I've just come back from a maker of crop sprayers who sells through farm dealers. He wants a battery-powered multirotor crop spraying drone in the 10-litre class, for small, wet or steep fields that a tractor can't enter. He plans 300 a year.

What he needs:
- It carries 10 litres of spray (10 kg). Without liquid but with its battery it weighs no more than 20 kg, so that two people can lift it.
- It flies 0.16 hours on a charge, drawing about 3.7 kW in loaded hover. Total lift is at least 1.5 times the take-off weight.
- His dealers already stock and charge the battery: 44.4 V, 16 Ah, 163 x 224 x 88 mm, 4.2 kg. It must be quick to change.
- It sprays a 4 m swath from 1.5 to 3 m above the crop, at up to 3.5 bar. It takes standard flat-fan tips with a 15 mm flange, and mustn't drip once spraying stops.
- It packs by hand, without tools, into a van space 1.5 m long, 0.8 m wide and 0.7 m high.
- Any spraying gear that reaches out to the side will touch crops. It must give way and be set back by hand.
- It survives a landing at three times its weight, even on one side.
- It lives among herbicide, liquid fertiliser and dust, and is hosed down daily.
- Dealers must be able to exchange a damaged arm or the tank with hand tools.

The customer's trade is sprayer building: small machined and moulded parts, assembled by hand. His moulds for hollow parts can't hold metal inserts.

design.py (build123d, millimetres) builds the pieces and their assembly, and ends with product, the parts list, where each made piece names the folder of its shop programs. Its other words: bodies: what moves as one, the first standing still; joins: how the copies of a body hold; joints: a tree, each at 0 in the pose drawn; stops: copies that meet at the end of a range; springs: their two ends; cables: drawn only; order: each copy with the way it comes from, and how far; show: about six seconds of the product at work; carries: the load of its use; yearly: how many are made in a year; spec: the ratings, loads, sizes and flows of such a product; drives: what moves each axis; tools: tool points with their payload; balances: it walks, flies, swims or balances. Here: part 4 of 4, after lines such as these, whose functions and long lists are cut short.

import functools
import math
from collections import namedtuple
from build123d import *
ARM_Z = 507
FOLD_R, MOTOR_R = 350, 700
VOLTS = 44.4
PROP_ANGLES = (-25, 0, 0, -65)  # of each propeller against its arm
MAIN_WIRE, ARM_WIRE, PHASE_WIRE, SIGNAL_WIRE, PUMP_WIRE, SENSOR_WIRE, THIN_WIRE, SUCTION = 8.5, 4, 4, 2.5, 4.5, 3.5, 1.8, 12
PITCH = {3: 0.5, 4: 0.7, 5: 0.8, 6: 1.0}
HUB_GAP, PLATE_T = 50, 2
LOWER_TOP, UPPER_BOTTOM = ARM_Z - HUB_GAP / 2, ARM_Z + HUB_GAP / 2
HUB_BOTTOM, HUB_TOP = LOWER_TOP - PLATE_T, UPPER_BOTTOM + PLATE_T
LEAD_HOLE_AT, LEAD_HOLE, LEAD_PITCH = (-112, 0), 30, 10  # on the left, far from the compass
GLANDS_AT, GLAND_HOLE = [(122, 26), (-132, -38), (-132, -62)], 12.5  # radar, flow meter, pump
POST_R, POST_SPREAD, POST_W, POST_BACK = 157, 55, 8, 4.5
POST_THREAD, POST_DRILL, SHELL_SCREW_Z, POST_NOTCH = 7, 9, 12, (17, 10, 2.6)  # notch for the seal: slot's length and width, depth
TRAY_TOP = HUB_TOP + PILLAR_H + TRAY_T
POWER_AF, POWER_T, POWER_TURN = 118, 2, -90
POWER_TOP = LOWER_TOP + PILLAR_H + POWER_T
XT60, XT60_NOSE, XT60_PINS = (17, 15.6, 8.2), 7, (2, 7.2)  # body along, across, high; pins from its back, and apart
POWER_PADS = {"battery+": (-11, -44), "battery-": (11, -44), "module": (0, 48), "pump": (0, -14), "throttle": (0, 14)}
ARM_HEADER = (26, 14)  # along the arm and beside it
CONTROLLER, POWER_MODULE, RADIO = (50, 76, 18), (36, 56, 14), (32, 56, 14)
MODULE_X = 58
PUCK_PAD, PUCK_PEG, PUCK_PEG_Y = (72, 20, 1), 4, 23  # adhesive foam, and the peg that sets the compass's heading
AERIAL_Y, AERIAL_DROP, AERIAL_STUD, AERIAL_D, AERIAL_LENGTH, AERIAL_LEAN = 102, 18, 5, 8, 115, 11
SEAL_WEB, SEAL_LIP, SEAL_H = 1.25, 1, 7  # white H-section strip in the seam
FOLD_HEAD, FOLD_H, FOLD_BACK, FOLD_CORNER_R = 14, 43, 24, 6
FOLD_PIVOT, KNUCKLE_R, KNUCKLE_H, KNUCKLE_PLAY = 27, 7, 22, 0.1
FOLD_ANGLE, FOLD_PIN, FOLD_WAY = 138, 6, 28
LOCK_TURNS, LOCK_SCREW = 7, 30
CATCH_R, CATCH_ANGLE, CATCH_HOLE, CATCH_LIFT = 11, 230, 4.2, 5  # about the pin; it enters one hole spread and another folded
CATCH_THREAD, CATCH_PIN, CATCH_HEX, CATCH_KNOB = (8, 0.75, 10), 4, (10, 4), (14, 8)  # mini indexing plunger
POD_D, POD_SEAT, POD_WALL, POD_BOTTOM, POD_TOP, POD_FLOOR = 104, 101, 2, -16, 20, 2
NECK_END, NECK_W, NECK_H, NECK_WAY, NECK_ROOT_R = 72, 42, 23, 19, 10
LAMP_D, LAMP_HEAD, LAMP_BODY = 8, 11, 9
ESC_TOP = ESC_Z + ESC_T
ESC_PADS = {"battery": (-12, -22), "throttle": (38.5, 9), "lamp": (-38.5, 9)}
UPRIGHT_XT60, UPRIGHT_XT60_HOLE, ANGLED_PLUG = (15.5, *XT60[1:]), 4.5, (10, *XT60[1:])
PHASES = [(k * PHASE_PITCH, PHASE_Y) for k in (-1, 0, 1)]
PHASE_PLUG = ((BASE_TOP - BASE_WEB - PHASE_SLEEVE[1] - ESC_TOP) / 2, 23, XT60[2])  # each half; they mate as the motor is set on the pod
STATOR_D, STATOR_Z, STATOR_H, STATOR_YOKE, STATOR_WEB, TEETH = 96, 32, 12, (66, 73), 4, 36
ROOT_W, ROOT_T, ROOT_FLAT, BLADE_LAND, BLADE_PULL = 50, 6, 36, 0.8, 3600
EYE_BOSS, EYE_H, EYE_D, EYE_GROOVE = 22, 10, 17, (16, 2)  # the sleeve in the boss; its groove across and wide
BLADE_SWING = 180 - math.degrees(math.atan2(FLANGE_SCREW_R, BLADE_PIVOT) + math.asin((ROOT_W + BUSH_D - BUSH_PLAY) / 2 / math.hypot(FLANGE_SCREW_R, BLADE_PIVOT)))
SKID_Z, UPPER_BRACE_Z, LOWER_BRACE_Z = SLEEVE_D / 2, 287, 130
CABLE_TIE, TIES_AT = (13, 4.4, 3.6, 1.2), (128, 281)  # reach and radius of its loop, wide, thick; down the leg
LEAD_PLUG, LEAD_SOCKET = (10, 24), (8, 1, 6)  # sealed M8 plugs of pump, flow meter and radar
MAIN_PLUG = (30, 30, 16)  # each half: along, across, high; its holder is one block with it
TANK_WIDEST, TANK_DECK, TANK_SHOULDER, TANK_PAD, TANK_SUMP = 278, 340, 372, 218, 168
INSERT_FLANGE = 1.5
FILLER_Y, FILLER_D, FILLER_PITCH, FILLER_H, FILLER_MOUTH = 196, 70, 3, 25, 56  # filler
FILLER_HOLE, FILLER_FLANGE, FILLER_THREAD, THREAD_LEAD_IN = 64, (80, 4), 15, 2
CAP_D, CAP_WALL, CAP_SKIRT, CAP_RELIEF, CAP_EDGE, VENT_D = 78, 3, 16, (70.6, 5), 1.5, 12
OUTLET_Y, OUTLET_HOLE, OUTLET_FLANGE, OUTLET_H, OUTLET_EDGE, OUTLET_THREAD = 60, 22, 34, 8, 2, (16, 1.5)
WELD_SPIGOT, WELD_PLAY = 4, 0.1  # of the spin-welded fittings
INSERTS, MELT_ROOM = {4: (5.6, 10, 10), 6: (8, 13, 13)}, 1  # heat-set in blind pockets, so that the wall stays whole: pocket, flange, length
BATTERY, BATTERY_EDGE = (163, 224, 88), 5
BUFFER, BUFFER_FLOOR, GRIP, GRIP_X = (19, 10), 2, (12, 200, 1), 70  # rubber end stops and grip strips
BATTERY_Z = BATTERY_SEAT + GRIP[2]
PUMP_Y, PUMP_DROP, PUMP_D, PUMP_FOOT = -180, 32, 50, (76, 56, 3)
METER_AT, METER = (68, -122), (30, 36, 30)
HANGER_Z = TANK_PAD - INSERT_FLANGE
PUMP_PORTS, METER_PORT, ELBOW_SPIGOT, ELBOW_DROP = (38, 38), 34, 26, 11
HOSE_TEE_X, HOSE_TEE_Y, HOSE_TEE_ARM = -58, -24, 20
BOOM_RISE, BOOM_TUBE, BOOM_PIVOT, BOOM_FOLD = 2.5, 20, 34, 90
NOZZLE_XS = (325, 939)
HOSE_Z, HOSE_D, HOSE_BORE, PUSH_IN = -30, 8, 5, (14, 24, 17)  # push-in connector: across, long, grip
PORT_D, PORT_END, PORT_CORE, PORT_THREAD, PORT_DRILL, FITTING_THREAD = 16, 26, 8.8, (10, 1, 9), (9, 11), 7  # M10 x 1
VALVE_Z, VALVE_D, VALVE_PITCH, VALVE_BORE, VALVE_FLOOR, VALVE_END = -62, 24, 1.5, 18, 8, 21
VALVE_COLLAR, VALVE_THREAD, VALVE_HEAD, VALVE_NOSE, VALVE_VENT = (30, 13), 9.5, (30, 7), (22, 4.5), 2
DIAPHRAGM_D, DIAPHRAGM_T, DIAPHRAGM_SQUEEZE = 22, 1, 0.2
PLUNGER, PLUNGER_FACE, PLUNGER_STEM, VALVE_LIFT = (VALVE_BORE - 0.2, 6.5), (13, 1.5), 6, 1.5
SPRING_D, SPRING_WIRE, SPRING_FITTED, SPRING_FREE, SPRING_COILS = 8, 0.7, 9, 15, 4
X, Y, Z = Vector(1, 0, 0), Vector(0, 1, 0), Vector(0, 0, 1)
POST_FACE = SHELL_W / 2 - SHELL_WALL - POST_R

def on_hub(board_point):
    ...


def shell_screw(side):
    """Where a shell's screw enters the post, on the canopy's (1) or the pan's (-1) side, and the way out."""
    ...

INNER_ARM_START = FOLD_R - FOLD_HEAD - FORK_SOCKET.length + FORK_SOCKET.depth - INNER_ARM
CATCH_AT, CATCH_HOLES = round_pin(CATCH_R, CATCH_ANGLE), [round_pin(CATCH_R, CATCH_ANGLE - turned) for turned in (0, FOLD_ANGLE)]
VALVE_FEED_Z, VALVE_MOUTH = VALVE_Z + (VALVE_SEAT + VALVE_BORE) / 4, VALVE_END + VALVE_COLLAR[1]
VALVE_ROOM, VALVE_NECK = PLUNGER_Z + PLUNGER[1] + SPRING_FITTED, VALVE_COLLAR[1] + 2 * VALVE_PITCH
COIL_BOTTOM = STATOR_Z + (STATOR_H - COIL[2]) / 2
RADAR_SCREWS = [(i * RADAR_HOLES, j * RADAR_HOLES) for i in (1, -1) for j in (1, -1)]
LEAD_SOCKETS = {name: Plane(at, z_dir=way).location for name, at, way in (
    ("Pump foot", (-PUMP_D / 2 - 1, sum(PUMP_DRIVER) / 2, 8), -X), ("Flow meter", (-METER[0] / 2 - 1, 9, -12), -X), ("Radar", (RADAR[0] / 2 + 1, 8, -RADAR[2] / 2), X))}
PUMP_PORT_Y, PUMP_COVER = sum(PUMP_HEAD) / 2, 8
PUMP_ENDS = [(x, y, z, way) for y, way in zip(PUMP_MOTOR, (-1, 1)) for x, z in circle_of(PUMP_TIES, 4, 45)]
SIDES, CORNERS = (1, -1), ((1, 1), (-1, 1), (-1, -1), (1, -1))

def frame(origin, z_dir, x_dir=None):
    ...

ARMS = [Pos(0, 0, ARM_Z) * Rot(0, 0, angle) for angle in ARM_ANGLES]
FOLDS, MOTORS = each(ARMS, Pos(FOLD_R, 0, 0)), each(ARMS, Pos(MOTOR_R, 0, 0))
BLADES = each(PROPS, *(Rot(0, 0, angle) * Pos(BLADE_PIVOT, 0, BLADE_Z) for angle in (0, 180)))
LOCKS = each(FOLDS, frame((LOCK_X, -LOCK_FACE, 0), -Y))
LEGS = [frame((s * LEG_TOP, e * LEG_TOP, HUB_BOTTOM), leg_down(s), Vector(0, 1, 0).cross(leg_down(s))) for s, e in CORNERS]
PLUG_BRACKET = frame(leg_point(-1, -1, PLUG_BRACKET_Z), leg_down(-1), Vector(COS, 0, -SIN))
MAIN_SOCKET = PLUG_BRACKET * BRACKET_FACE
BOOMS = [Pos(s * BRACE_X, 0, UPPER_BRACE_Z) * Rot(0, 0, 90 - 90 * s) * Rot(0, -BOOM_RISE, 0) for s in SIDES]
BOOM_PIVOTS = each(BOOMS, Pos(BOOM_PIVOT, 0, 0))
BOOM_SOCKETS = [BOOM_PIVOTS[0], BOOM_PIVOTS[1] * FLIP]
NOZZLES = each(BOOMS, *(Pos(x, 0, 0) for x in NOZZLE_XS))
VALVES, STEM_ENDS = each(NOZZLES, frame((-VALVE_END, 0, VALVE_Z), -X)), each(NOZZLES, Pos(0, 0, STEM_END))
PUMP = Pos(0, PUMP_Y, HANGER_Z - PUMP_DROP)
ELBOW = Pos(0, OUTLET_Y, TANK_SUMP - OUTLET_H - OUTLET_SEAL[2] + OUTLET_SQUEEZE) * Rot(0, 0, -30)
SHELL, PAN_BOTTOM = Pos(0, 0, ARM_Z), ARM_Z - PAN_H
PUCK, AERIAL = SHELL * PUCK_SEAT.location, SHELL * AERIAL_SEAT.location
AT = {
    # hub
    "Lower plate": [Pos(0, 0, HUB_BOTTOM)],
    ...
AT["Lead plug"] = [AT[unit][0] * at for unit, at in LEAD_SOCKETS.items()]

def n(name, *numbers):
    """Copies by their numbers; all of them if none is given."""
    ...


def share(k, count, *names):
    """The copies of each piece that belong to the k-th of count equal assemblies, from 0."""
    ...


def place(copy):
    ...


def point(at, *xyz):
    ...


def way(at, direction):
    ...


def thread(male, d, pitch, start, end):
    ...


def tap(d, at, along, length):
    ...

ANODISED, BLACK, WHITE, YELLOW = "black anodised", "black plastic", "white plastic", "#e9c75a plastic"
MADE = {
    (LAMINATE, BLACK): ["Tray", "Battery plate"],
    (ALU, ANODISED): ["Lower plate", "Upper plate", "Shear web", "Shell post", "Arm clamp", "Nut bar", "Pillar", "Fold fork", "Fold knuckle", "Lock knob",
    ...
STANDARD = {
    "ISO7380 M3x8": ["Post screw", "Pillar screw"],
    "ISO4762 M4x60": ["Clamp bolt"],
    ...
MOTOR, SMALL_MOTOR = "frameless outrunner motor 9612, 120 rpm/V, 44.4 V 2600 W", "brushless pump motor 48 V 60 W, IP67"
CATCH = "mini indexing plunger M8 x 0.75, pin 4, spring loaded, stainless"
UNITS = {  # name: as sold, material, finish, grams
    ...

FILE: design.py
    "Pump motor": (SMALL_MOTOR, "aluminium", "aluminium", 150),
    "Pump foot": ("potted pump driver 48 V 60 W in its mounting foot", "PA6", BLACK, 50),
    "Pump rotor": (SMALL_MOTOR, "steel", "steel", 80),
    "Battery": ("lithium polymer battery 12S 44.4 V 16 Ah 15C with protection board and thermistor", "plastic", "#2b3557 plastic", 4200),
    "Battery strap": ("rubber-faced hook-and-loop battery strap 25 x 600", "fabric", "#1c2238 fabric", 14),
    "Main socket": ("two-pole anti-spark socket 300 A (180 A continuous) in its holder", "PA6", "#c8342a plastic", 32),
    "Main plug": ("two-pole anti-spark plug 300 A (180 A continuous)", "PA6", "#ecd9a8 plastic", 28),
    "Arm socket": ("XT60PW-F board socket 60 A", "PA6", YELLOW, 4),
    "Arm plug": ("XT60-M plug 60 A", "PA6", YELLOW, 4),
    "Arm fuse": ("surface-mount power fuse 60 A 75 V DC", "FR4", WHITE, 1),
    "Flight controller": ("agricultural flight controller with inertial sensors, 5 V 5 W", "aluminium", "aluminium", 90),
    "Power module": ("power module 60 V to 5 V 3 A and 12 V 2 A", "aluminium", ANODISED, 45),
    "Radio": ("control and telemetry radio 2.4 GHz 5 V 1 W", "ABS", BLACK, 25),
    "Aerial": ("whip aerial 2.4 GHz with elbow and M6 bulkhead", "TPE", BLACK, 18),
    "Satellite receiver": ("GNSS receiver with compass 5 V 0.5 W", "ASA", BLACK, 45),
    "Radar": ("radar altimeter 24 GHz 12 V 2 W, IP67", "PBT", BLACK, 90),
    "Flow meter": ("turbine flow meter 0.3 to 6 l/min 5 V 0.1 W", "acetal", BLACK, 40),
    "Status lamp": ("sealed LED panel lamp 8 mm green 12 V 0.3 W", "PC", "#7dffb0 plastic", 2),
    "Gap pad": ("insulating thermal gap pad 66 x 16 x 4, 6 W/mK", "silicone", "grey rubber", 11),
    "Controller socket": ("XT60-M upright board connector 60 A", "PA6", YELLOW, 4),
    "Controller plug": ("XT60-F angled plug 60 A", "PA6", YELLOW, 4),
    "Phase socket": ("three-pole bullet board socket 60 A", "PA6", YELLOW, 5),
    "Phase plug": ("three-pole bullet plug 60 A", "PA6", YELLOW, 5),
    "End cap": ("end cap seal 28 x 7", "rubber NBR", "black rubber", 4),
    "Catch body": (CATCH, "stainless steel", "stainless steel", 4),
    "Catch pin": (CATCH, "stainless steel", BLACK, 3),
    **dict.fromkeys(("Fork rivet", "Knuckle rivet", "Pod rivet"), ("closed-end blind rivet ISO 16585 4 x 10, stainless", "stainless steel", "stainless steel", 1.2)),
    "Grommet": ("two-hole sealing grommet 30 for 8.5 mm leads", "rubber EPDM", "black rubber", 6),
    "Lead bush": ("slit rubber cable sleeve 19 x 10 x 26 with flange", "rubber EPDM", "black rubber", 7),
    "Shell washer": ("rubber sealing washer 3.2 x 7 x 1", "rubber EPDM", "black rubber", 0.1),
    "Phase sleeve": ("rubber cable sleeve 5.5 x 4 x 3 with flange", "rubber EPDM", "black rubber", 0.2),
    "Blade washer": (f"PTFE-faced stainless thrust washer 8.2 x {EYE_BOSS} x 0.5", "stainless steel", "grey plastic", 1),
    "Disc spring": ("disc spring DIN 2093 A 12.5, stainless", "stainless steel", "stainless steel", 0.5),
    "Cable tie": ("cable tie 3.6 x 140", "PA6", BLACK, 0.6),
    "Tube plug": ("ribbed end plug for tube 20 x 1", "TPE", BLACK, 2),
    "Side insert": ("knurled blind flanged heat-set insert M6, stainless", "stainless steel", "stainless steel", 4.5),
    "Insert": ("knurled blind flanged heat-set insert M4, stainless", "stainless steel", "stainless steel", 2),
    "Vent plug": ("barbed duckbill tank vent 12 mm", "rubber EPDM", "black rubber", 2),
    **dict.fromkeys(("Outlet nipple", "Outlet elbow"), ("swivel hose elbow M16 x 1.5 to 12 mm with strainer", "PP", BLACK, 5)),
    "Battery buffer": ("rubber buffer 19 x 10 with moulded-in steel seat for M4", "rubber EPDM", "black rubber", 3),
    "Grip strip": ("self-adhesive rubber grip strip 12 x 200 x 1", "rubber EPDM", "black rubber", 3),
    "Canopy seal": ("H-section sealing strip for 1.5 mm panels, white, 270 long", "rubber EPDM", "white rubber", 5),
    "Lead plug": ("M8 four-pole cable plug 60 V 4 A, IP67", "TPU", BLACK, 4),
    "Hose tee": ("push-in tee 8 mm with clip for 16 mm tube", "acetal", BLACK, 12),
    "Hose union": ("push-in connector M10 x 1 to 8 mm with FKM O-ring", "acetal", BLACK, 4),
    "Hose cap": ("blanking plug M10 x 1 with FKM O-ring", "acetal", BLACK, 2),
    "Nozzle cap": ("quarter-turn bayonet nozzle cap for flat-fan tips, slot 8", "PA6", "#1fa56b plastic", 6),
    "Spray tip": ("flat-fan spray tip 110-015, ISO 10625 green", "acetal", "#14784c plastic", 2),
    "Tip strainer": ("tip strainer 100 mesh, flange 15, 38 long", "PP", WHITE, 2),
}
THREADS = {
    "Shell post": [t for side in SIDES for t in (tap(3, (0, 0, side * HUB_GAP / 2), Z * -side, POST_THREAD),
        tap(3, shell_screw(side)[0], -shell_screw(side)[1], POST_FACE + POST_BACK - 1))],
    "Filler neck": [thread(True, FILLER_D, FILLER_PITCH, (0, 0, FILLER_H), (0, 0, FILLER_H - FILLER_THREAD))],
    "Filler cap": [thread(False, FILLER_D, FILLER_PITCH, (0, 0, -CAP_SKIRT), (0, 0, -CAP_RELIEF[1]))],
    "Outlet boss": [thread(False, *OUTLET_THREAD, (0, 0, -OUTLET_H), (0, 0, WELD_SPIGOT))],
    "Outlet nipple": [thread(True, *OUTLET_THREAD, (0, 0, 0), (0, 0, OUTLET_H + WELD_SPIGOT))],
    "Nozzle body": [thread(False, VALVE_D, VALVE_PITCH, (-VALVE_MOUTH, 0, VALVE_Z), (VALVE_THREAD - VALVE_MOUTH, 0, VALVE_Z)),
                    *(thread(False, *PORT_THREAD[:2], (side * PORT_END, 0, HOSE_Z), (side * (PORT_END - PORT_THREAD[2]), 0, HOSE_Z)) for side in SIDES)],
    **{name: [thread(True, *PORT_THREAD[:2], (0, 0, 0), (0, 0, -FITTING_THREAD))] for name in ("Hose union", "Hose cap")},
    "Valve cap": [thread(True, VALVE_D, VALVE_PITCH, (0, 0, VALVE_NOSE[1]), (0, 0, VALVE_NECK - VALVE_PITCH))],
    "Lead plug": [thread(False, *LEAD_SOCKET[:2], (0, 0, 0), (0, 0, LEAD_SOCKET[2]))],
    **{name: [thread(True, *LEAD_SOCKET[:2], at.position, point(at, 0, 0, LEAD_SOCKET[2]))] for name, at in LEAD_SOCKETS.items()},
    "Side insert": [tap(6, (0, 0, INSERT_FLANGE), -Z, INSERTS[6][2])],
    "Insert": [tap(4, (0, 0, INSERT_FLANGE), -Z, INSERTS[4][2])],
    "Fold fork": [thread(False, *CATCH_THREAD[:2], CATCH_AT + Z * FOLD_H / 2, CATCH_AT + Z * KNUCKLE_H / 2)],
    "Catch body": [thread(True, *CATCH_THREAD[:2], (0, 0, 0), (0, 0, -CATCH_THREAD[2]))],
    "Main socket": [tap(6, (0, 0, 0), Z, 12)],
    "Aerial": [thread(True, 6, 1, (0, 0, 0), (0, 0, -AERIAL_STUD))],
    "Pump motor": [tap(3, (x, y, z), Y * -side, 12) for x, y, z, side in PUMP_ENDS],
}
THREADS["Radar"] += [tap(3, at, -Z, 10) for at in RADAR_SCREWS]
PIECES = {name: {"folder": name.lower().replace(" ", "_"), "material": material, "finish": finish} for (material, finish), names in MADE.items() for name in names}
# The drone shakes and is rinsed daily, so its fasteners are locked and don't rust.
GRADES = dict.fromkeys(("ISO4762", "ISO7380", "ISO10642"), (" black zinc flake with locking patch", "blackened steel"))
GRADES |= dict.fromkeys(("TAPPING", "ISO10511", "ISO4035"), (" stainless", "stainless steel"))
GRADES |= dict.fromkeys(("ISO7089", "DIN137", "DIN6799"), ("", "stainless steel"))  # washers and clips are A2 stainless, which their names leave out
for sold, names in STANDARD.items():
    grade, finish = GRADES.get(sold.split()[0], ("", None))
    PIECES |= {name: {"bought": sold + grade} | ({"finish": finish} if finish else {}) for name in names}
PIECES["Leg bolt"] |= {"bought": "ISO4762 M4x30 A2", "finish": "stainless steel"}  # its nut locks it
PIECES["Lock screw"] |= {"bought": f"ISO7380 M6x{LOCK_SCREW} 10.9 zinc flake", "finish": "zinc steel"}  # bonded into the fork; the knob runs on it
PIECES |= {name: dict(zip(("bought", "material", "finish", "grams"), unit)) for name, unit in UNITS.items()}
for name, threads in THREADS.items():
    PIECES[name]["threads"] = threads

BLADE_COPIES = n("Left blade", 1, 2) + n("Right blade", 1, 2) + n("Left blade", 3, 4) + n("Right blade", 3, 4)
NOZZLE_PIECES = ("Nozzle body", "Stopper", "Nozzle strap", "Strap screw", "Diaphragm", "Valve spring", "Valve cap", "Tip strainer", "Tip seal", "Spray tip", "Nozzle cap")
BOOM_NAMES = ("right boom", "left boom")
bodies, joints, stops, drives, springs, joins = {"frame": n("Lower plate")}, [], [], [], [], []


def join(how, firsts, seconds):
    """Pairs the copies in turn; the shorter list's copies each take an equal share of the longer."""
    count = max(len(firsts), len(seconds))
    joins.extend([firsts[k * len(firsts) // count], seconds[k * len(seconds) // count], how] for k in range(count))


for k in range(4):
    arm, lock, catch, rotor = (f"{part} {k + 1}" for part in ("arm", "lock", "catch", "rotor"))
    blades = [f"blade {k + 1}{letter}" for letter in "ab"]
    bodies[arm] = share(k, 4, "Fold knuckle", "Knuckle screw", "Knuckle rivet", "Outer arm", "Motor pod", "Pod clamp screw", "Pod rivet", "Lead bush", "Status lamp",
                        "Gap pad", "Speed controller", "Controller screw", "Controller socket", "Controller plug", "Phase socket", "Phase plug", "Motor base",
                        "Phase sleeve", "Motor screw", "Stator core", "Stator winding", "Stator screw", "Bearing outer", "End cap")
    bodies[lock], bodies[catch] = share(k, 4, "Lock knob"), share(k, 4, "Catch pin")
    bodies[rotor] = share(k, 4, "Rotor shaft", "Bearing inner", "Bearing spacer", "Retainer", "Retainer screw", "Rotor bell", "Magnet ring", "Propeller seat",
                          "Seat screw", "Blade bush", "Blade washer", "Wave washer", "Propeller plate", "Propeller screw", "Blade screw")
    joints += [
        {"name": lock, "type": "screw", "on": "frame", "moves": lock, "at": point(LOCKS[k], 0, 0, 0), "axis": way(LOCKS[k], Z), "pitch": PITCH[6],
         "range": [0, 360 * LOCK_TURNS]},
        {"name": catch, "type": "slide", "on": "frame", "moves": catch, "at": point(AT["Catch pin"][k], 0, 0, 0), "axis": [0, 0, 1], "range": [0, CATCH_LIFT]},
        {"name": f"fold {k + 1}", "type": "hinge", "on": "frame", "moves": arm, "at": point(FOLDS[k], 0, FOLD_PIVOT, 0), "axis": [0, 0, 1], "range": [0, FOLD_ANGLE],
         "after": {lock: 360 * LOCK_TURNS, catch: CATCH_LIFT, rotor: 90 - PROP_ANGLES[k], blades[0]: 90, blades[1]: -90},
         "holds_by": share(k, 4, "Lock knob", "Fold knuckle")},
        {"name": rotor, "type": "hinge", "on": arm, "moves": rotor, "at": point(MOTORS[k], 0, 0, STATOR_Z), "axis": [0, 0, 1]},
    ]
    # The knob clamps the arm spread. The sprung catch holds it there if the knob is left loose, and holds it folded.
    stops += [{"joint": f"fold {k + 1}", "at": end, "between": share(k, 4, "Fold knuckle", "Fold fork")} for end in (0, FOLD_ANGLE)]
    stops += [{"joint": catch, "at": end, "between": share(k, 4, "Catch pin", "Catch body")} for end in (0, CATCH_LIFT)]
    stops += [{"joint": lock, "at": 360 * LOCK_TURNS, "between": share(k, 4, "Lock knob", "Lock screw")}]
    # 0.08 N m an ampere: 3 N m at 38 A, 4.8 at the controller's limit of 60. Loaded hover is 67 N at 3400 rpm and 2.3 N m.
    # With 0.125 ohm a motor (pack, leads, bridge and winding), 44.4 V gives 120 N at 4580 rpm, and a full pack 140 N at 4950 rpm and the current limit.
    drives += [{"joint": rotor, "by": share(k, 4, "Stator core", "Magnet ring"), "rated": 3, "peak": 4.8, "speed": 5000 * 6, "brake": False}]
    for j, blade in enumerate(blades):
        bodies[blade] = [BLADE_COPIES[2 * k + j], *share(2 * k + j, 8, "Blade sleeve")]
        joints += [{"name": blade, "type": "hinge", "on": rotor, "moves": blade, "at": point(BLADES[2 * k + j], 0, 0, 0), "axis": [0, 0, 1],
                    "range": [-int(BLADE_SWING), int(BLADE_SWING)],
                    "holds_by": [share(2 * k + j, 8, "Blade washer")[1], BLADE_COPIES[2 * k + j]]}]
for k, boom in enumerate(BOOM_NAMES):
    bodies[boom] = share(k, 2, "Boom socket", "Boom socket screw", "Inner boom", "Boom coupling", "Outer boom", "Hose cap", *NOZZLE_PIECES) + n("Tube plug",
        5 + k) + n("Hose union", 2 * k + 1, 2 * k + 2, 5 + k)
    joints += [{"name": boom, "type": "hinge", "on": "frame", "moves": boom, "at": point(BOOM_PIVOTS[k], 0, 0, 0), "axis": way(BOOM_SOCKETS[k], -Z),
                "range": [0, BOOM_FOLD],
                "holds_by": share(k, 2, "Friction disc", "Boom socket")}]
    stops += [{"joint": boom, "at": end, "between": share(k, 2, "Boom socket", "Boom bracket")} for end in (0, BOOM_FOLD)]
# The spring shuts each nozzle until the pump lifts its diaphragm, at about 0.6 bar. Only the plunger moves here; the diaphragm bulges with it
for k, at in enumerate(VALVES):
    valve, boom = f"valve {k + 1}", BOOM_NAMES[k // 2]
    bodies[valve] = share(k, 4, "Plunger")
    joints += [{"name": valve, "type": "slide", "on": boom, "moves": valve, "at": point(at, 0, 0, DIAPHRAGM_T), "axis": way(at, Z), "range": [0, VALVE_LIFT],
                "holds_by": "load"}]
    stops += [{"joint": valve, "at": end, "between": share(k, 4, "Plunger", other)} for end, other in ((0, "Diaphragm"), (VALVE_LIFT, "Valve cap"))]
    springs += [{"copy": f"Valve spring-{k + 1}", "from": [valve, point(at, 0, 0, VALVE_ROOM - SPRING_FITTED)], "to": [boom, point(at, 0, 0, VALVE_ROOM)]}]
bodies["pump"] = n("Pump rotor")  # the pump is bought complete; its head, motor, driver and tie screws are listed apart
joints += [{"name": "pump", "type": "hinge", "on": "frame", "moves": "pump", "at": point(PUMP, 0, 0, 0), "axis": [0, 1, 0]}]
drives += [{"joint": "pump", "by": ["Pump motor-1", "Pump rotor-1"], "rated": 0.16, "peak": 0.4, "speed": 3500 * 6, "brake": False}]

join("clamp", n("Arm clamp")[:8], n("Inner arm"))
join("clamp", n("Arm clamp")[8:], n("Inner arm"))
for gripping, gripped in (("Fold fork", "Inner arm"), ("Fold knuckle", "Outer arm"), ("Motor pod", "Outer arm"), ("Boom socket", "Inner boom"),
                          ("Boom bracket", "Upper brace"), ("Radar clamp", "Cross tube")):
    join("clamp", n(gripping), n(gripped))
join("clamp", n("Hose tee"), n("Cross tube"))  # by its own spring clip, drawn closed
join("clamp", n("Tube bracket"), n("Upper brace", 1, 1, 2, 2) + n("Leg", 3))
join("clamp", n("Main tee")[:8], n("Skid", 1, 2, 2, 1))
join("clamp", n("Main tee")[8:], n("Upper brace", 1, 2, 2, 1))
join("clamp", n("Brace tee"), n("Lower brace", 1, 2, 2, 1))
for tees in (n("Main tee")[:8], n("Main tee")[8:], n("Brace tee")):
    join("clamp", tees, n("Leg"))
join("clamp", n("Cross tee"), n("Lower brace"))
join("clamp", n("Cross tee"), n("Cross tube"))
NOZZLE_TUBES = ["Inner boom-1", "Outer boom-1", "Inner boom-2", "Outer boom-2"]
join("clamp", n("Nozzle body"), NOZZLE_TUBES)
join("clamp", n("Nozzle strap"), NOZZLE_TUBES)
for rivet, socket, arm in (("Fork rivet", "Fold fork", "Inner arm"), ("Knuckle rivet", "Fold knuckle", "Outer arm"), ("Pod rivet", "Motor pod", "Outer arm")):
    join("crimp", n(rivet), n(socket))
    join("crimp", n(rivet), n(arm))
join("overmould", BLADE_COPIES, n("Blade sleeve"))
for inner, outer in (("Arm collar", "Inner arm"), ("Lead bush", "Motor pod"), ("Phase sleeve", "Motor base"), ("Bearing outer", "Motor base"), ("End cap", "Motor base"),
                     ("Vent plug", "Filler cap"), ("Grommet", "Belly pan")):
    join("press", n(inner), n(outer))
join("press", n("Skid sleeve"), n("Skid", 1, 2, 2, 1))
join("press", n("Tube plug"), n("Skid", 1, 2, 2, 1) + n("Outer boom"))
for pair in ("Main", "Arm", "Controller", "Phase"):  # plugs hold by their sprung contacts and pull out by hand
    join("press", n(f"{pair} plug"), n(f"{pair} socket"))
for first, second in (("Magnet ring", "Rotor bell"), ("Inner boom", "Boom coupling"), ("Outer boom", "Boom coupling"), ("Receiver pad", "Canopy"),
                      ("Satellite receiver", "Receiver pad"), ("Canopy seal", "Belly pan"), ("Leg seal", "Lower plate"), ("Grip strip", "Battery plate"),
                      ("Lock screw", "Fold fork"), ("Status lamp", "Motor pod"), ("Phase plug", "Phase sleeve"), ("Nut bar", "Lower plate"),
                      ("Shear web", "Lower plate"), ("Shear web", "Upper plate")):
    join("glue", n(first), n(second))
join("glue", n("Flight controller") + n("Power module") + n("Radio"), n("Tray"))  # on double-sided foam tape, which damps them and peels off
for socket, board in (("Arm socket", "Power board"), ("Arm fuse", "Power board"), ("Controller socket", "Speed controller"), ("Phase socket", "Speed controller")):
    join("solder", n(socket), n(board))
join("press", n("Side insert") + n("Insert"), n("Tank"))
join("weld", n("Outlet boss") + n("Filler neck"), n("Tank"))
join("weld", n("Stopper"), n("Nozzle body"))
join("tie", n("Cable tie"), n("Leg", 1, 1, 3))
join("tie", n("Battery strap"), n("Battery"))  # the straps close by buckle and hook-and-loop, and open for each change of battery
join("tie", n("Battery strap"), n("Battery plate"))


def put(names, direction=Z, travel=40):
    """Steps that bring the copies in, each along that direction of its own frame."""
    steps = {}
    for copy in names:
        steps.setdefault(tuple(way(place(copy), direction)), []).append(copy)
    return [{"put": some, "from": list(towards), "travel": travel} for towards, some in steps.items()]


def group(name, first, steps, towards, travel):
    """Pieces built up aside on the first, then brought in as one."""
    return [{"group": name, "steps": [{"put": first}, *steps]}, {"put": ["@" + name], "from": list(towards), "travel": travel}]


def moulded_on(name, moulding, inserts, towards, travel):
    """A moulding comes with its inserts in it."""
    return group(name, inserts, put(moulding), towards, travel)


def motor_steps(k):
    """Each bearing is pressed by its outer ring. The shaft is in the upper one before the magnets reach the stator, and so guides them."""
    own = functools.partial(share, k, 4)
    (low_outer, high_outer), (low_inner, high_inner) = own("Bearing outer"), own("Bearing inner")
    bell = [*put(own("Magnet ring"), -Z), *put(own("Rotor shaft"), -Z), *put(own("Propeller seat")), *put(own("Seat screw"))]
    return group(f"motor {k + 1}", own("Motor base"), [
        *put(own("Phase sleeve"), Z, 10), *put([low_outer, low_inner], -Z, 20), *put(own("Bearing spacer"), Z, 20), *put([high_outer, high_inner], Z, 15),
        *put(own("Stator core", "Stator winding")), *put(own("Stator screw")), *put(own("Phase plug"), -Z), *group(f"bell {k + 1}", own("Rotor bell"), bell, Z, 45),
        *put(own("Retainer"), -Z), *put(own("Retainer screw")), *put(own("End cap"), -Z)], Z, 30)


def nozzle_steps(k):
    own = functools.partial(share, k, 4)
    fittings = n("Hose union", k + 1) + (n("Hose cap", (k + 1) // 2) if k % 2 else n("Hose union", 5 + k // 2))
    return group(f"nozzle {k + 1}", own("Nozzle body"), [
        *put(own("Stopper"), Z, 25), *put(own("Diaphragm")), *put(own("Plunger")), *put(own("Valve spring")), *put(own("Valve cap")), *put(own("Tip strainer"), -Z),
        {"group": f"cap {k + 1}", "steps": [{"put": own("Nozzle cap")}, *put(own("Spray tip")), *put(own("Tip seal"))]},
        {"put": [f"@cap {k + 1}"], "turn": {"at": point(STEM_ENDS[k], 0, 0, 0), "axis": way(STEM_ENDS[k], Z), "angle": 90}, "from": way(STEM_ENDS[k], -Z), "travel": 25},
        *put(fittings, Z, 20)], way(NOZZLES[k], -Z), 30)


LEG_TEES = n("Main tee") + n("Brace tee")
order = [
    {"put": n("Lower plate")}, *put(n("Nut bar"), -Z), *put(n("Shear web"), Y), *put(n("Shell post")), *put(n("Post screw")[:6]), *put(n("Pillar")[:4]),
    *put(n("Pillar screw")[:4]),
    *group("power board", n("Power board"), put(n("Arm socket"), Y, 15) + put(n("Arm fuse"), Z, 15), Z, 50), *put(n("Pillar screw")[4:8]), *put(n("Arm plug"), Z, 10),
    *put(n("Arm clamp")[:8], -Y, 50),
    *[step for k in range(4) for step in group(f"inner arm {k + 1}", share(k, 4, "Inner arm"),
                                               put(share(k, 4, "Arm collar"), Z, 140) + put(share(k, 4, "Fold fork"), X, 50) +
                                               put(share(k, 4, "Fork rivet")) + put(share(k, 4, "Fork screw")), Z, 50)],
    *put(n("Arm clamp")[8:], Y), *group("upper plate", n("Upper plate"), put(n("Pillar")[4:]) + put(n("Pillar screw")[8:12]), Z, 30), *put(n("Post screw")[6:]),
    *put(n("Locating screw")), *put(n("Clamp bolt")[:8], Z, 65), *put(n("Leg seal"), -Z),
    *group("belly pan", n("Belly pan"), put(n("Grommet"), -Z, 10) + put(n("Gland") + n("Aerial")) + put(n("Gland nut") + n("Aerial nut")), -Z, 150),
    *put(n("Shell washer")[:6]), *put(n("Shell screw")[:6]),
    *put(n("Leg socket") + n("Mirrored leg socket"), -Z), *put(n("Clamp bolt")[8:], Z, 65),
    *put(n("Tray")), *put(n("Pillar screw")[12:]), *put(n("Flight controller") + n("Power module") + n("Radio")),
    *group("plug bracket", n("Tube bracket", 5), put(n("Main socket")) + put(n("Ear screw", 5)), way(PLUG_BRACKET, Z), 30),
    *put(n("Leg"), Z, 130), *put(n("Leg bolt")), *put(n("Leg nut")), *put(n("Bracket screw", 5)),
    *[step for k, side in enumerate(SIDES) for step in group(f"upper brace {k + 1}", n("Upper brace", k + 1), [
        {"put": n("Boom bracket", k + 1), "from": [0, 1, 0], "travel": 150}, *put(share(k, 2, "Boom clamp screw")),
        {"put": n("Tube bracket", 2 * k + 1), "from": [0, 1, 0], "travel": 80},
        {"put": n("Tube bracket", 2 * k + 2), "from": [0, -1, 0], "travel": 80}, *put(n("Bracket screw", 2 * k + 1, 2 * k + 2))], X * side, 70)],
    *[{"put": n(name, k + 1), "from": [side, 0, 0], "travel": 40} for name in ("Lower brace", "Skid") for k, side in enumerate(SIDES)],
    *put(LEG_TEES[1::2], Z, 16), *put(LEG_TEES[::2], Z, 16), *put(n("Tee screw")[:24], Z, 20), *put(n("Skid sleeve"), Z, 115), *put(n("Tube plug")[:4]),
    *group("tank", n("Tank"), [
        *put(n("Side insert") + n("Insert") + n("Filler neck")), *put(n("Outlet boss"), -Z), *put(n("Outlet seal"), -Z), *put(n("Outlet nipple") + n("Outlet elbow"), -Z),
        *put(n("Battery plate")), *put(n("Grip strip") + n("Battery buffer")), *put(n("Tank screw")[:4]),
        *group("pump", n("Pump motor") + n("Pump rotor"), put(n("Pump head"), -Y) + put(n("Pump foot"), Y, 70) + put(n("Pump screw"), Z, 50), -Z, 40),
        *put(n("Flow meter"), -Z), *put(n("Tank screw")[4:]),
        *group("filler cap", n("Filler cap"), put(n("Vent plug")) + put(n("Filler gasket"), -Z), Z, 30)], Y, 520),
    *put(n("Ear screw")[:4]),
    *group("cross tube", n("Cross tube"), [
        *put(n("Radar clamp"), Z, 250), *put(n("Hose tee"), -X, 180), *put(n("Radar"), -Z), *put(n("Radar screw")), *put(n("Radar clamp screw"))], -Z, 60),
    *[{"put": n("Cross tee", 2 * k + 2), "path": [[0, 0, 16], [side * 90, 0, 0]]} for k, side in enumerate(SIDES)], *put(n("Cross tee", 1, 3)),
    *put(n("Tee screw")[24:], Z, 20), *put(n("Lead plug"), Z, 10),
    *put(n("Friction disc"), Z, 20), *[{"put": n("Boom socket", k + 1), "from": way(BOOMS[k], Z), "travel": 30} for k in range(2)], *put(n("Boom washer")),
    *put(n("Boom bolt")), *put(n("Disc spring")[::2]), *put(n("Disc spring")[1::2]), *put(n("Boom nut")),
    *put(n("Inner boom"), Z, 50), *put(n("Boom socket screw")), *put(n("Boom coupling")), *put(n("Outer boom")), *put(n("Tube plug")[4:]),
    *[step for k in range(4) for step in nozzle_steps(k)], *put(n("Nozzle strap")), *put(n("Strap screw")),
    *put(n("Fold knuckle"), X), *put(n("Fold pin"), Z, 50), *put(n("Pin clip"), -X, 12),
    *[step for k in range(4) for step in group(f"knob {k + 1}", share(k, 4, "Lock knob"), put(share(k, 4, "Lock screw")), way(LOCKS[k], Z), 25)],
    *[step for k in range(4) for step in put(share(k, 4, "Catch body", "Catch pin"), Z, 20)],
    *put(n("Outer arm"), Z, 50), *put(n("Knuckle rivet")), *put(n("Knuckle screw")),
    *[step for k in range(4) for step in group(f"pod {k + 1}", share(k, 4, "Motor pod"), put(share(k, 4, "Lead bush"), Z, 60), way(MOTORS[k], X), 50)],
    *put(n("Pod rivet")), *put(n("Pod clamp screw")), *put(n("Gap pad")),
    *[step for k in range(4) for step in group(f"controller {k + 1}", share(k, 4, "Speed controller"), put(share(k, 4, "Controller socket", "Phase socket")), Z, 40)],
    *put(n("Controller screw")), *put(n("Controller plug")), *put(n("Status lamp")), *[step for k in range(4) for step in motor_steps(k)], *put(n("Motor screw"), Z, 45),
    *[{"put": [seal], "path": [[0, 0, SEAL_H / 2], [20 * v for v in way(place(seal), X)]]} for seal in n("Canopy seal")],
    *group("canopy", n("Canopy"), put(n("Receiver pad")) + put(n("Satellite receiver")), Z, 80), *put(n("Shell washer")[6:]), *put(n("Shell screw")[6:]),
    {"put": n("Battery"), "path": [[0, 0, BUFFER[1]], [0, -350, 0]]},
    {"put": n("Battery strap") + n("Cable tie"), "in_place": "tied"}, *put(n("Main plug"), Z, 20),
    *put(n("Blade bush")), *put(n("Blade washer")[::2]),
    *[step for k, blade in enumerate(BLADE_COPIES) for step in moulded_on(f"blade {k + 1}", [blade], share(k, 8, "Blade sleeve"), Z, 40)],
    *put(n("Blade washer")[1::2]), *put(n("Wave washer")), *put(n("Propeller plate")), *put(n("Propeller screw") + n("Blade screw")),
]


# ---------------------------------------------------------------- cables and hoses
# 44.4 V, 80 A in loaded hover, 240 A for seconds: battery -> main plug and socket, 300 A (pulling the plug stops all) -> 6 AWG, twisted -> power board
#   4 x 60 A: arm fuse -> arm socket and plug -> 12 AWG, coiled in the arm for the fold -> controller plug -> speed controller (sensorless; its shunt limits it to 60 A)
#             -> phase plug -> three phase leads -> winding
#   3 A fuse: pump header -> pump cable, down the left rear leg -> lead plug -> pump driver
#   2 A fuse: module header -> power module
# 12 V, 0.1 A: each speed controller's converter -> its gate drivers and status lamp
# 5 V 3 A and 12 V 2 A: power module -> flight controller, which feeds radio, satellite receiver, flow meter (pulses) and radar (CAN), the last two by lead plugs
# signals: flight controller -> throttle cable -> power board -> one lead to each speed controller, and a core of the pump cable; radio -> coaxial lead -> aerial
#   each speed controller reports speed, current and faults on a shared core of the same leads
# liquid: tank -> 12 hose -> flow meter -> pump -> 8 hose -> tee -> inner and outer nozzle of each boom
# Hoses end at the mouths of their fittings; they go 17 into the push-in ones, and over the barbs under their nuts
# Leads of several cores are one cable each; a braided sleeve covers those of an arm where it folds
RED_LEAD, BLACK_LEAD, GREY_LEAD, HOSE = "#d42a20 rubber", "black rubber", "#8a8d92 rubber", "#eef0e8 rubber"
HEADER_H, SLACK_R, SLACK_PITCH, TIED, CLEAR_OF_TEE = 9, 9, 100, 12.6, 17
HERE = Location()
cables = []


def run(body, at, *stations):
    """Points of a cable on one body: x, y, z and direction in that frame."""
    return [[body, point(at, x, y, z), way(at, direction)] for x, y, z, direction in stations]


def cable(d, finish, *runs):
    cables.append({"d": d, "finish": finish, "through": [station for stations in runs for station in stations]})


def coiled(phase, start, end):
    """Stations of a loose helix inside an arm."""
    turn = 2 * math.pi / SLACK_PITCH
    return [(x, SLACK_R * math.cos(a), SLACK_R * math.sin(a), (1, -SLACK_R * turn * math.sin(a), SLACK_R * turn * math.cos(a)))
            for x in range(start, end, SLACK_PITCH // 4) for a in [math.radians(phase) + turn * (x - 125)]]


def down_leg(leg, y, *clear):
    """Points of a cable that lies on a leg at its first tie and stands off round the upper tee; then further (x, z) of the leg."""
    stations = [(TIED, TIES_AT[0] - 10), (TIED, TIES_AT[0] + 10), (CLEAR_OF_TEE, 172), (CLEAR_OF_TEE, 230), *clear]
    return run("frame", LEGS[leg], *[(x, y, z, Z) for x, z in stations])


def twisted(side):
    """Points of one main lead on its way forward under the pan, where it changes place with the other."""
    start, end = Vector(-97, -121, 429), Vector(LEAD_HOLE_AT[0] + 3, -34, 434)
    length, r = (end - start).length, side * LEAD_PITCH / 2
    return run("frame", frame(start, end - start, (end - start).cross(X)), (-r, 0, 0, Z), (0, r, length / 2, (4 * r / length, 0, 1)), (r, 0, length, Z))


def through_gland(k):
    return [(*GLANDS_AT[k], z, -Z) for z in (LOWER_TOP + 4, PAN_BOTTOM - 22)]


def into_plug(k):
    return run("frame", AT["Lead plug"][k], (0, 0, LEAD_PLUG[1], -Z))


def header(name, way):
    return (*on_hub(POWER_PADS[name]), POWER_TOP + HEADER_H, way)


PLUG_Z, BOARD_Z = POWER_TOP + XT60[2] / 2 - ARM_Z, POWER_TOP - ARM_Z
for k in range(4):
    arm, plug_end = f"arm {k + 1}", POWER_AF / 2 + XT60[0]
    (x, y), z = ESC_PADS["battery"], ESC_TOP + UPRIGHT_XT60[0] + ANGLED_PLUG[0] / 2
    for side, finish, phase in ((1, RED_LEAD, 30), (-1, BLACK_LEAD, 150)):
        cable(ARM_WIRE, finish, run("frame", ARMS[k], (plug_end, side * 3.6, PLUG_Z, X), *coiled(phase, 125, FOLD_R - 20)),
              run(arm, ARMS[k], *coiled(phase, FOLD_R + 25, 550)),
              run(arm, MOTORS[k], (-NECK_END - 15, side * 2.1, 1.6, X), (-POD_D / 2, side * 2.1, 1.6, X), (side * 2.1 - 37, y / 2 + side, z - 2, (0.4, -1, 0.3)),
                  (x - XT60[1] / 2, y + side * 2.1, z, X)))
    x, y = ESC_PADS["throttle"]
    cable(SIGNAL_WIRE, GREY_LEAD, run("frame", ARMS[k], (*ARM_HEADER, BOARD_Z + HEADER_H, Z), (ARM_HEADER[0] + 14, ARM_HEADER[1] - 3, 14, X), (INNER_ARM_START, 10, 5, X),
                                      *coiled(-90, 150, FOLD_R - 20)),
          run(arm, ARMS[k], *coiled(-90, FOLD_R + 25, 550)),
          run(arm, MOTORS[k], (-NECK_END - 15, 0, -2.4, X), (2 - POD_D / 2, 0, -2.4, X), (0, 7, -1, X), (x - 9, y, 9, X), (x, y, ESC_TOP + HEADER_H, -Z)))
    for (x, y), finish in zip(PHASES, (RED_LEAD, "#e9c75a rubber", BLACK_LEAD)):
        cable(PHASE_WIRE, finish, run(arm, MOTORS[k], (x, y, ESC_TOP + 2 * PHASE_PLUG[0], Z), (x, y, COIL_BOTTOM - 1.5, Z)))
    x, y = ESC_PADS["lamp"]
    cable(THIN_WIRE, GREY_LEAD, run(arm, MOTORS[k], (POD_D / 2 - LAMP_BODY, 0, 0, -X), (0, 1, 4, -X), (x + 8, y - 1, 8, -X), (x, y, ESC_TOP + HEADER_H, -Z)))

for side, pole, finish in ((1, "battery+", RED_LEAD), (-1, "battery-", BLACK_LEAD)):
    apart, (x, y), bend = side * LEAD_PITCH / 2, on_hub(POWER_PADS[pole]), 3 * MAIN_WIRE + 1
    plug = Vector(point(MAIN_SOCKET, apart, 0, 2 * MAIN_PLUG[0]))
    cable(MAIN_WIRE, finish, run("frame", HERE, (52 + apart, -BATTERY[1] / 2, BATTERY_Z + 48, -Y), (8, plug.Y, BATTERY_Z + 34, (-1, -0.1, -0.25)), (*plug, way(MAIN_SOCKET, -Z))))
    cable(MAIN_WIRE, finish, run("frame", MAIN_SOCKET, (apart, -MAIN_PLUG[2] / 2, 18, -Y)), twisted(side),
          run("frame", HERE, *[(LEAD_HOLE_AT[0], LEAD_HOLE_AT[1] + apart, z, Z) for z in (PAN_BOTTOM - 3, POWER_TOP)],
              (LEAD_HOLE_AT[0] + bend, apart, POWER_TOP + bend, X), (x - bend, 1.3 * apart, POWER_TOP + bend, (1, side * 0.15, 0)), (x, y, POWER_TOP, -Z)))
cable(SENSOR_WIRE, BLACK_LEAD, run("frame", HERE, (BATTERY[0] / 2, -78, BATTERY_Z + 72, X), (96, -92, BATTERY_Z + 52, (0, -0.6, -1)), (84, -124, BATTERY_Z + 24, (-1, -0.5, -0.3)),
                                   (52, -133, BATTERY_Z + 22, (-1, 0.2, 0)), (34, -BATTERY[1] / 2, BATTERY_Z + 22, Y)))  # the pack's balance lead, parked in its case

MODULE_Z, SHAFT_Z = TRAY_TOP + 7, HANGER_Z - PUMP_DROP
FRONT, REAR = CONTROLLER[1] / 2, -CONTROLLER[1] / 2
cable(SIGNAL_WIRE, RED_LEAD, run("frame", HERE, header("module", Z), (34, 36, POWER_TOP + 20, (-0.7, 1, 0)), (-22, 64, HUB_TOP + 8, (-0.6, 0, 1)),
                                 (-44, 52, MODULE_Z + 3, (-1, -1, 0)), (-MODULE_X + 6, POWER_MODULE[1] / 2, MODULE_Z, -Y)))
cable(SENSOR_WIRE, GREY_LEAD, run("frame", HERE, (0, FRONT, MODULE_Z, Y), (0, 64, HUB_TOP + 11, -Z), (5, 38, POWER_TOP + 30, (0.2, -1, -0.1)), header("throttle", -Z)))
for side in SIDES:
    cable(SIGNAL_WIRE, GREY_LEAD, run("frame", HERE, (side * MODULE_X, -RADIO[1] / 2, MODULE_Z, -Y), (side * 38, -56, MODULE_Z, X * -side),
                                      (side * 19, REAR, MODULE_Z, Y)))
cable(SENSOR_WIRE, BLACK_LEAD, run("frame", PUCK, (0, 0, PUCK_PAD[2], -Z), (0, 2, -14, (0, 0.3, -1))),
      run("frame", HERE, (35, -126, MODULE_Z + 4, (1, -0.3, 0)), (72, -104, MODULE_Z, Y), (40, -80, MODULE_Z, -X), (0, REAR, MODULE_Z, Y)))  # slack to lift the canopy
cable(THIN_WIRE, BLACK_LEAD, run("frame", HERE, (MODULE_X, RADIO[1] / 2, MODULE_Z, Y), (85, 40, MODULE_Z + 2, (1, -0.2, 0)), (112, 14, HUB_TOP - 1, (0.3, -0.1, -1)),
                                 (134, 40, ARM_Z, (0.2, 1, -0.3)),
                                 (146, AERIAL_Y - 10, ARM_Z - AERIAL_DROP + 2, (0.5, 1, 0))), run("frame", AERIAL, (0, 0, -AERIAL_STUD, Z)))
cable(PUMP_WIRE, BLACK_LEAD, run("frame", HERE, header("pump", Z), (-34, -24, POWER_TOP + 25, (-1, -0.6, 0)), (-100, -42, POWER_TOP + 22, (-1, -0.5, -0.2)), *through_gland(2),
                                 (-166, -92, 412, (-0.7, -1, -0.9))), down_leg(2, -1.9),
      run("frame", HERE, (-208, -152, 218, (0.5, -0.6, -0.8)), (-160, -156, 198, (1, 0.1, -0.1))), into_plug(0))
cable(SENSOR_WIRE, BLACK_LEAD, run("frame", HERE, (-9, REAR, MODULE_Z, -Y), (-50, -68, MODULE_Z, -X), (-114, -48, MODULE_Z - 4, (-1, 0.5, -0.6)), (*GLANDS_AT[1], HUB_TOP - 6, -Z),
                                   *through_gland(1), (-160, -78, 404, (-0.6, -1, -0.6))), down_leg(2, 2.2),
      run("frame", HERE, (-200, -108, 220, (0.7, 0.3, -1)), (-170, -104, 204, X), (-20, -110, 204, (1, -0.1, 0))), into_plug(1))
cable(PUMP_WIRE, BLACK_LEAD, run("frame", HERE, (12, FRONT, MODULE_Z, Y), (50, 62, MODULE_Z, X), (106, 42, MODULE_Z - 4, (1, -0.7, -0.6)), (*GLANDS_AT[0], HUB_TOP - 6, -Z),
                                 *through_gland(0), (130, 70, 428, (0.2, 1, 0))), down_leg(0, 0, (TIED, TIES_AT[1] - 10), (TIED, TIES_AT[1] + 10)),
      run("frame", HERE, (190, 80, LOWER_BRACE_Z + 4, (0, -1, -0.1)), (140, 14, LOWER_BRACE_Z - 4, -X)), into_plug(2))

cable(SUCTION, BLACK_LEAD, run("frame", ELBOW, (ELBOW_SPIGOT, 0, -ELBOW_DROP, X)),
      run("frame", HERE, (METER_AT[0] - 4, -4, 155, (0.2, -1, 0.3)), (METER_AT[0], METER_AT[1] + METER_PORT, SHAFT_Z, -Y)))
cable(SUCTION, BLACK_LEAD, run("frame", HERE, (METER_AT[0], METER_AT[1] - METER_PORT, SHAFT_Z, -Y), (METER_AT[0], -184, SHAFT_Z, -Y)),
      run("frame", PUMP, (PUMP_PORTS[0], PUMP_PORT_Y, 0, -X)))
cable(HOSE_D, HOSE, run("frame", PUMP, (-PUMP_PORTS[1], PUMP_PORT_Y, 0, -X)),
      run("frame", HERE, (-74, -198, 128, (0, 0.5, -1)), (-54, -130, 72, (0.1, 1, 0)), (HOSE_TEE_X, -80, 112, (0, 0.8, 1)),
                                                                                (HOSE_TEE_X, HOSE_TEE_Y - HOSE_TEE_ARM, LOWER_BRACE_Z, Y)))
for k, (side, boom) in enumerate(zip(SIDES, BOOM_NAMES)):
    mouth, (inner, outer) = PORT_END + PUSH_IN[1], NOZZLE_XS
    cable(HOSE_D, HOSE, run("frame", HERE, (HOSE_TEE_X + side * HOSE_TEE_ARM, HOSE_TEE_Y, LOWER_BRACE_Z, X * side),
                            (side * 130, HOSE_TEE_Y, LOWER_BRACE_Z + 7, (side, 0, 0.2)), (side * 230, -20, 172, (side, 0.1, 0.45))),
          run(boom, BOOMS[k], (inner - mouth, 0, HOSE_Z, X)))
    cable(HOSE_D, HOSE, run(boom, BOOMS[k], (inner + mouth, 0, HOSE_Z, X), ((inner + outer) / 2, 0, HOSE_Z - 6, X), (outer - mouth, 0, HOSE_Z, X)))


def spun(turns):
    """Opposite rotors turn the same way; each ends across its arm."""
    return {f"rotor {k + 1}": (-1) ** k * 360 * turns + 90 - PROP_ANGLES[k] for k in range(4)} | {"pump": 360 * turns}


def all_four(name, value):
    return {name.format(k + 1): value for k in range(4)}


show = [
    {"move": spun(1) | all_four("valve {}", VALVE_LIFT), "light": True, "seconds": 0.8},
    {"move": spun(6), "seconds": 2.4, "steady": True},
    {"move": all_four("valve {}", 0) | all_four("blade {}a", 90) | all_four("blade {}b", -90) | all_four("lock {}", 360 * LOCK_TURNS)
     | all_four("catch {}", CATCH_LIFT), "seconds": 1},
    {"move": all_four("fold {}", FOLD_ANGLE) | dict.fromkeys(BOOM_NAMES, BOOM_FOLD), "seconds": 1.8},
    {"move": all_four("catch {}", 0), "seconds": 0.3},
]
PAYLOAD_KG, PEAK_THRUST, SPRAY_BAR = 10, 145, 3.5  # the tank takes 14.8 litres to the brim; its rated fill is 10

product = {
    "name": "Crop spraying drone, 10 litres",
    "yearly": 300,
    "pieces": PIECES,
    "bodies": bodies,
    "joins": joins,
    "joints": joints,
    "stops": stops,
    "springs": springs,
    "drives": drives,
    "tools": [{"on": "Tank-1", "at": [0, 0, TANK_WIDEST], "payload_kg": PAYLOAD_KG}],
    "balances": True,
    "carries": [{"on": n("Tank"), "newtons": 10 * PAYLOAD_KG}],
    "cables": cables,
    "order": order,
    "show": show,
    "spec": {
        "grams": 15600,
        "volts": VOLTS,
        "watts": 3700,
        "run_hours": 0.16,
        "flows": [{"of": "water", "bar": 0, "in": [0, FILLER_Y, TANK_DECK], "out": point(ELBOW, ELBOW_SPIGOT - 2, 0, -ELBOW_DROP), "bore": 3},
                  {"of": "water", "bar": SPRAY_BAR, "in": point(NOZZLES[0], -PORT_END, 0, HOSE_Z), "out": point(NOZZLES[0], PORT_END, 0, HOSE_Z), "bore": 4}],
        "loads": [{"on": copy, "newtons": PEAK_THRUST, "way": [0, 0, 1]} for copy in n("Propeller seat")] + [{"in": copy, "bar": SPRAY_BAR} for copy in n("Nozzle body")]
                 + [{"on": copy, "newtons": BLADE_PULL, "way": way(at, X), "at": point(at, ROOT_FLAT, 0, 0)} for copy, at in zip(BLADE_COPIES, BLADES)],
    },
}
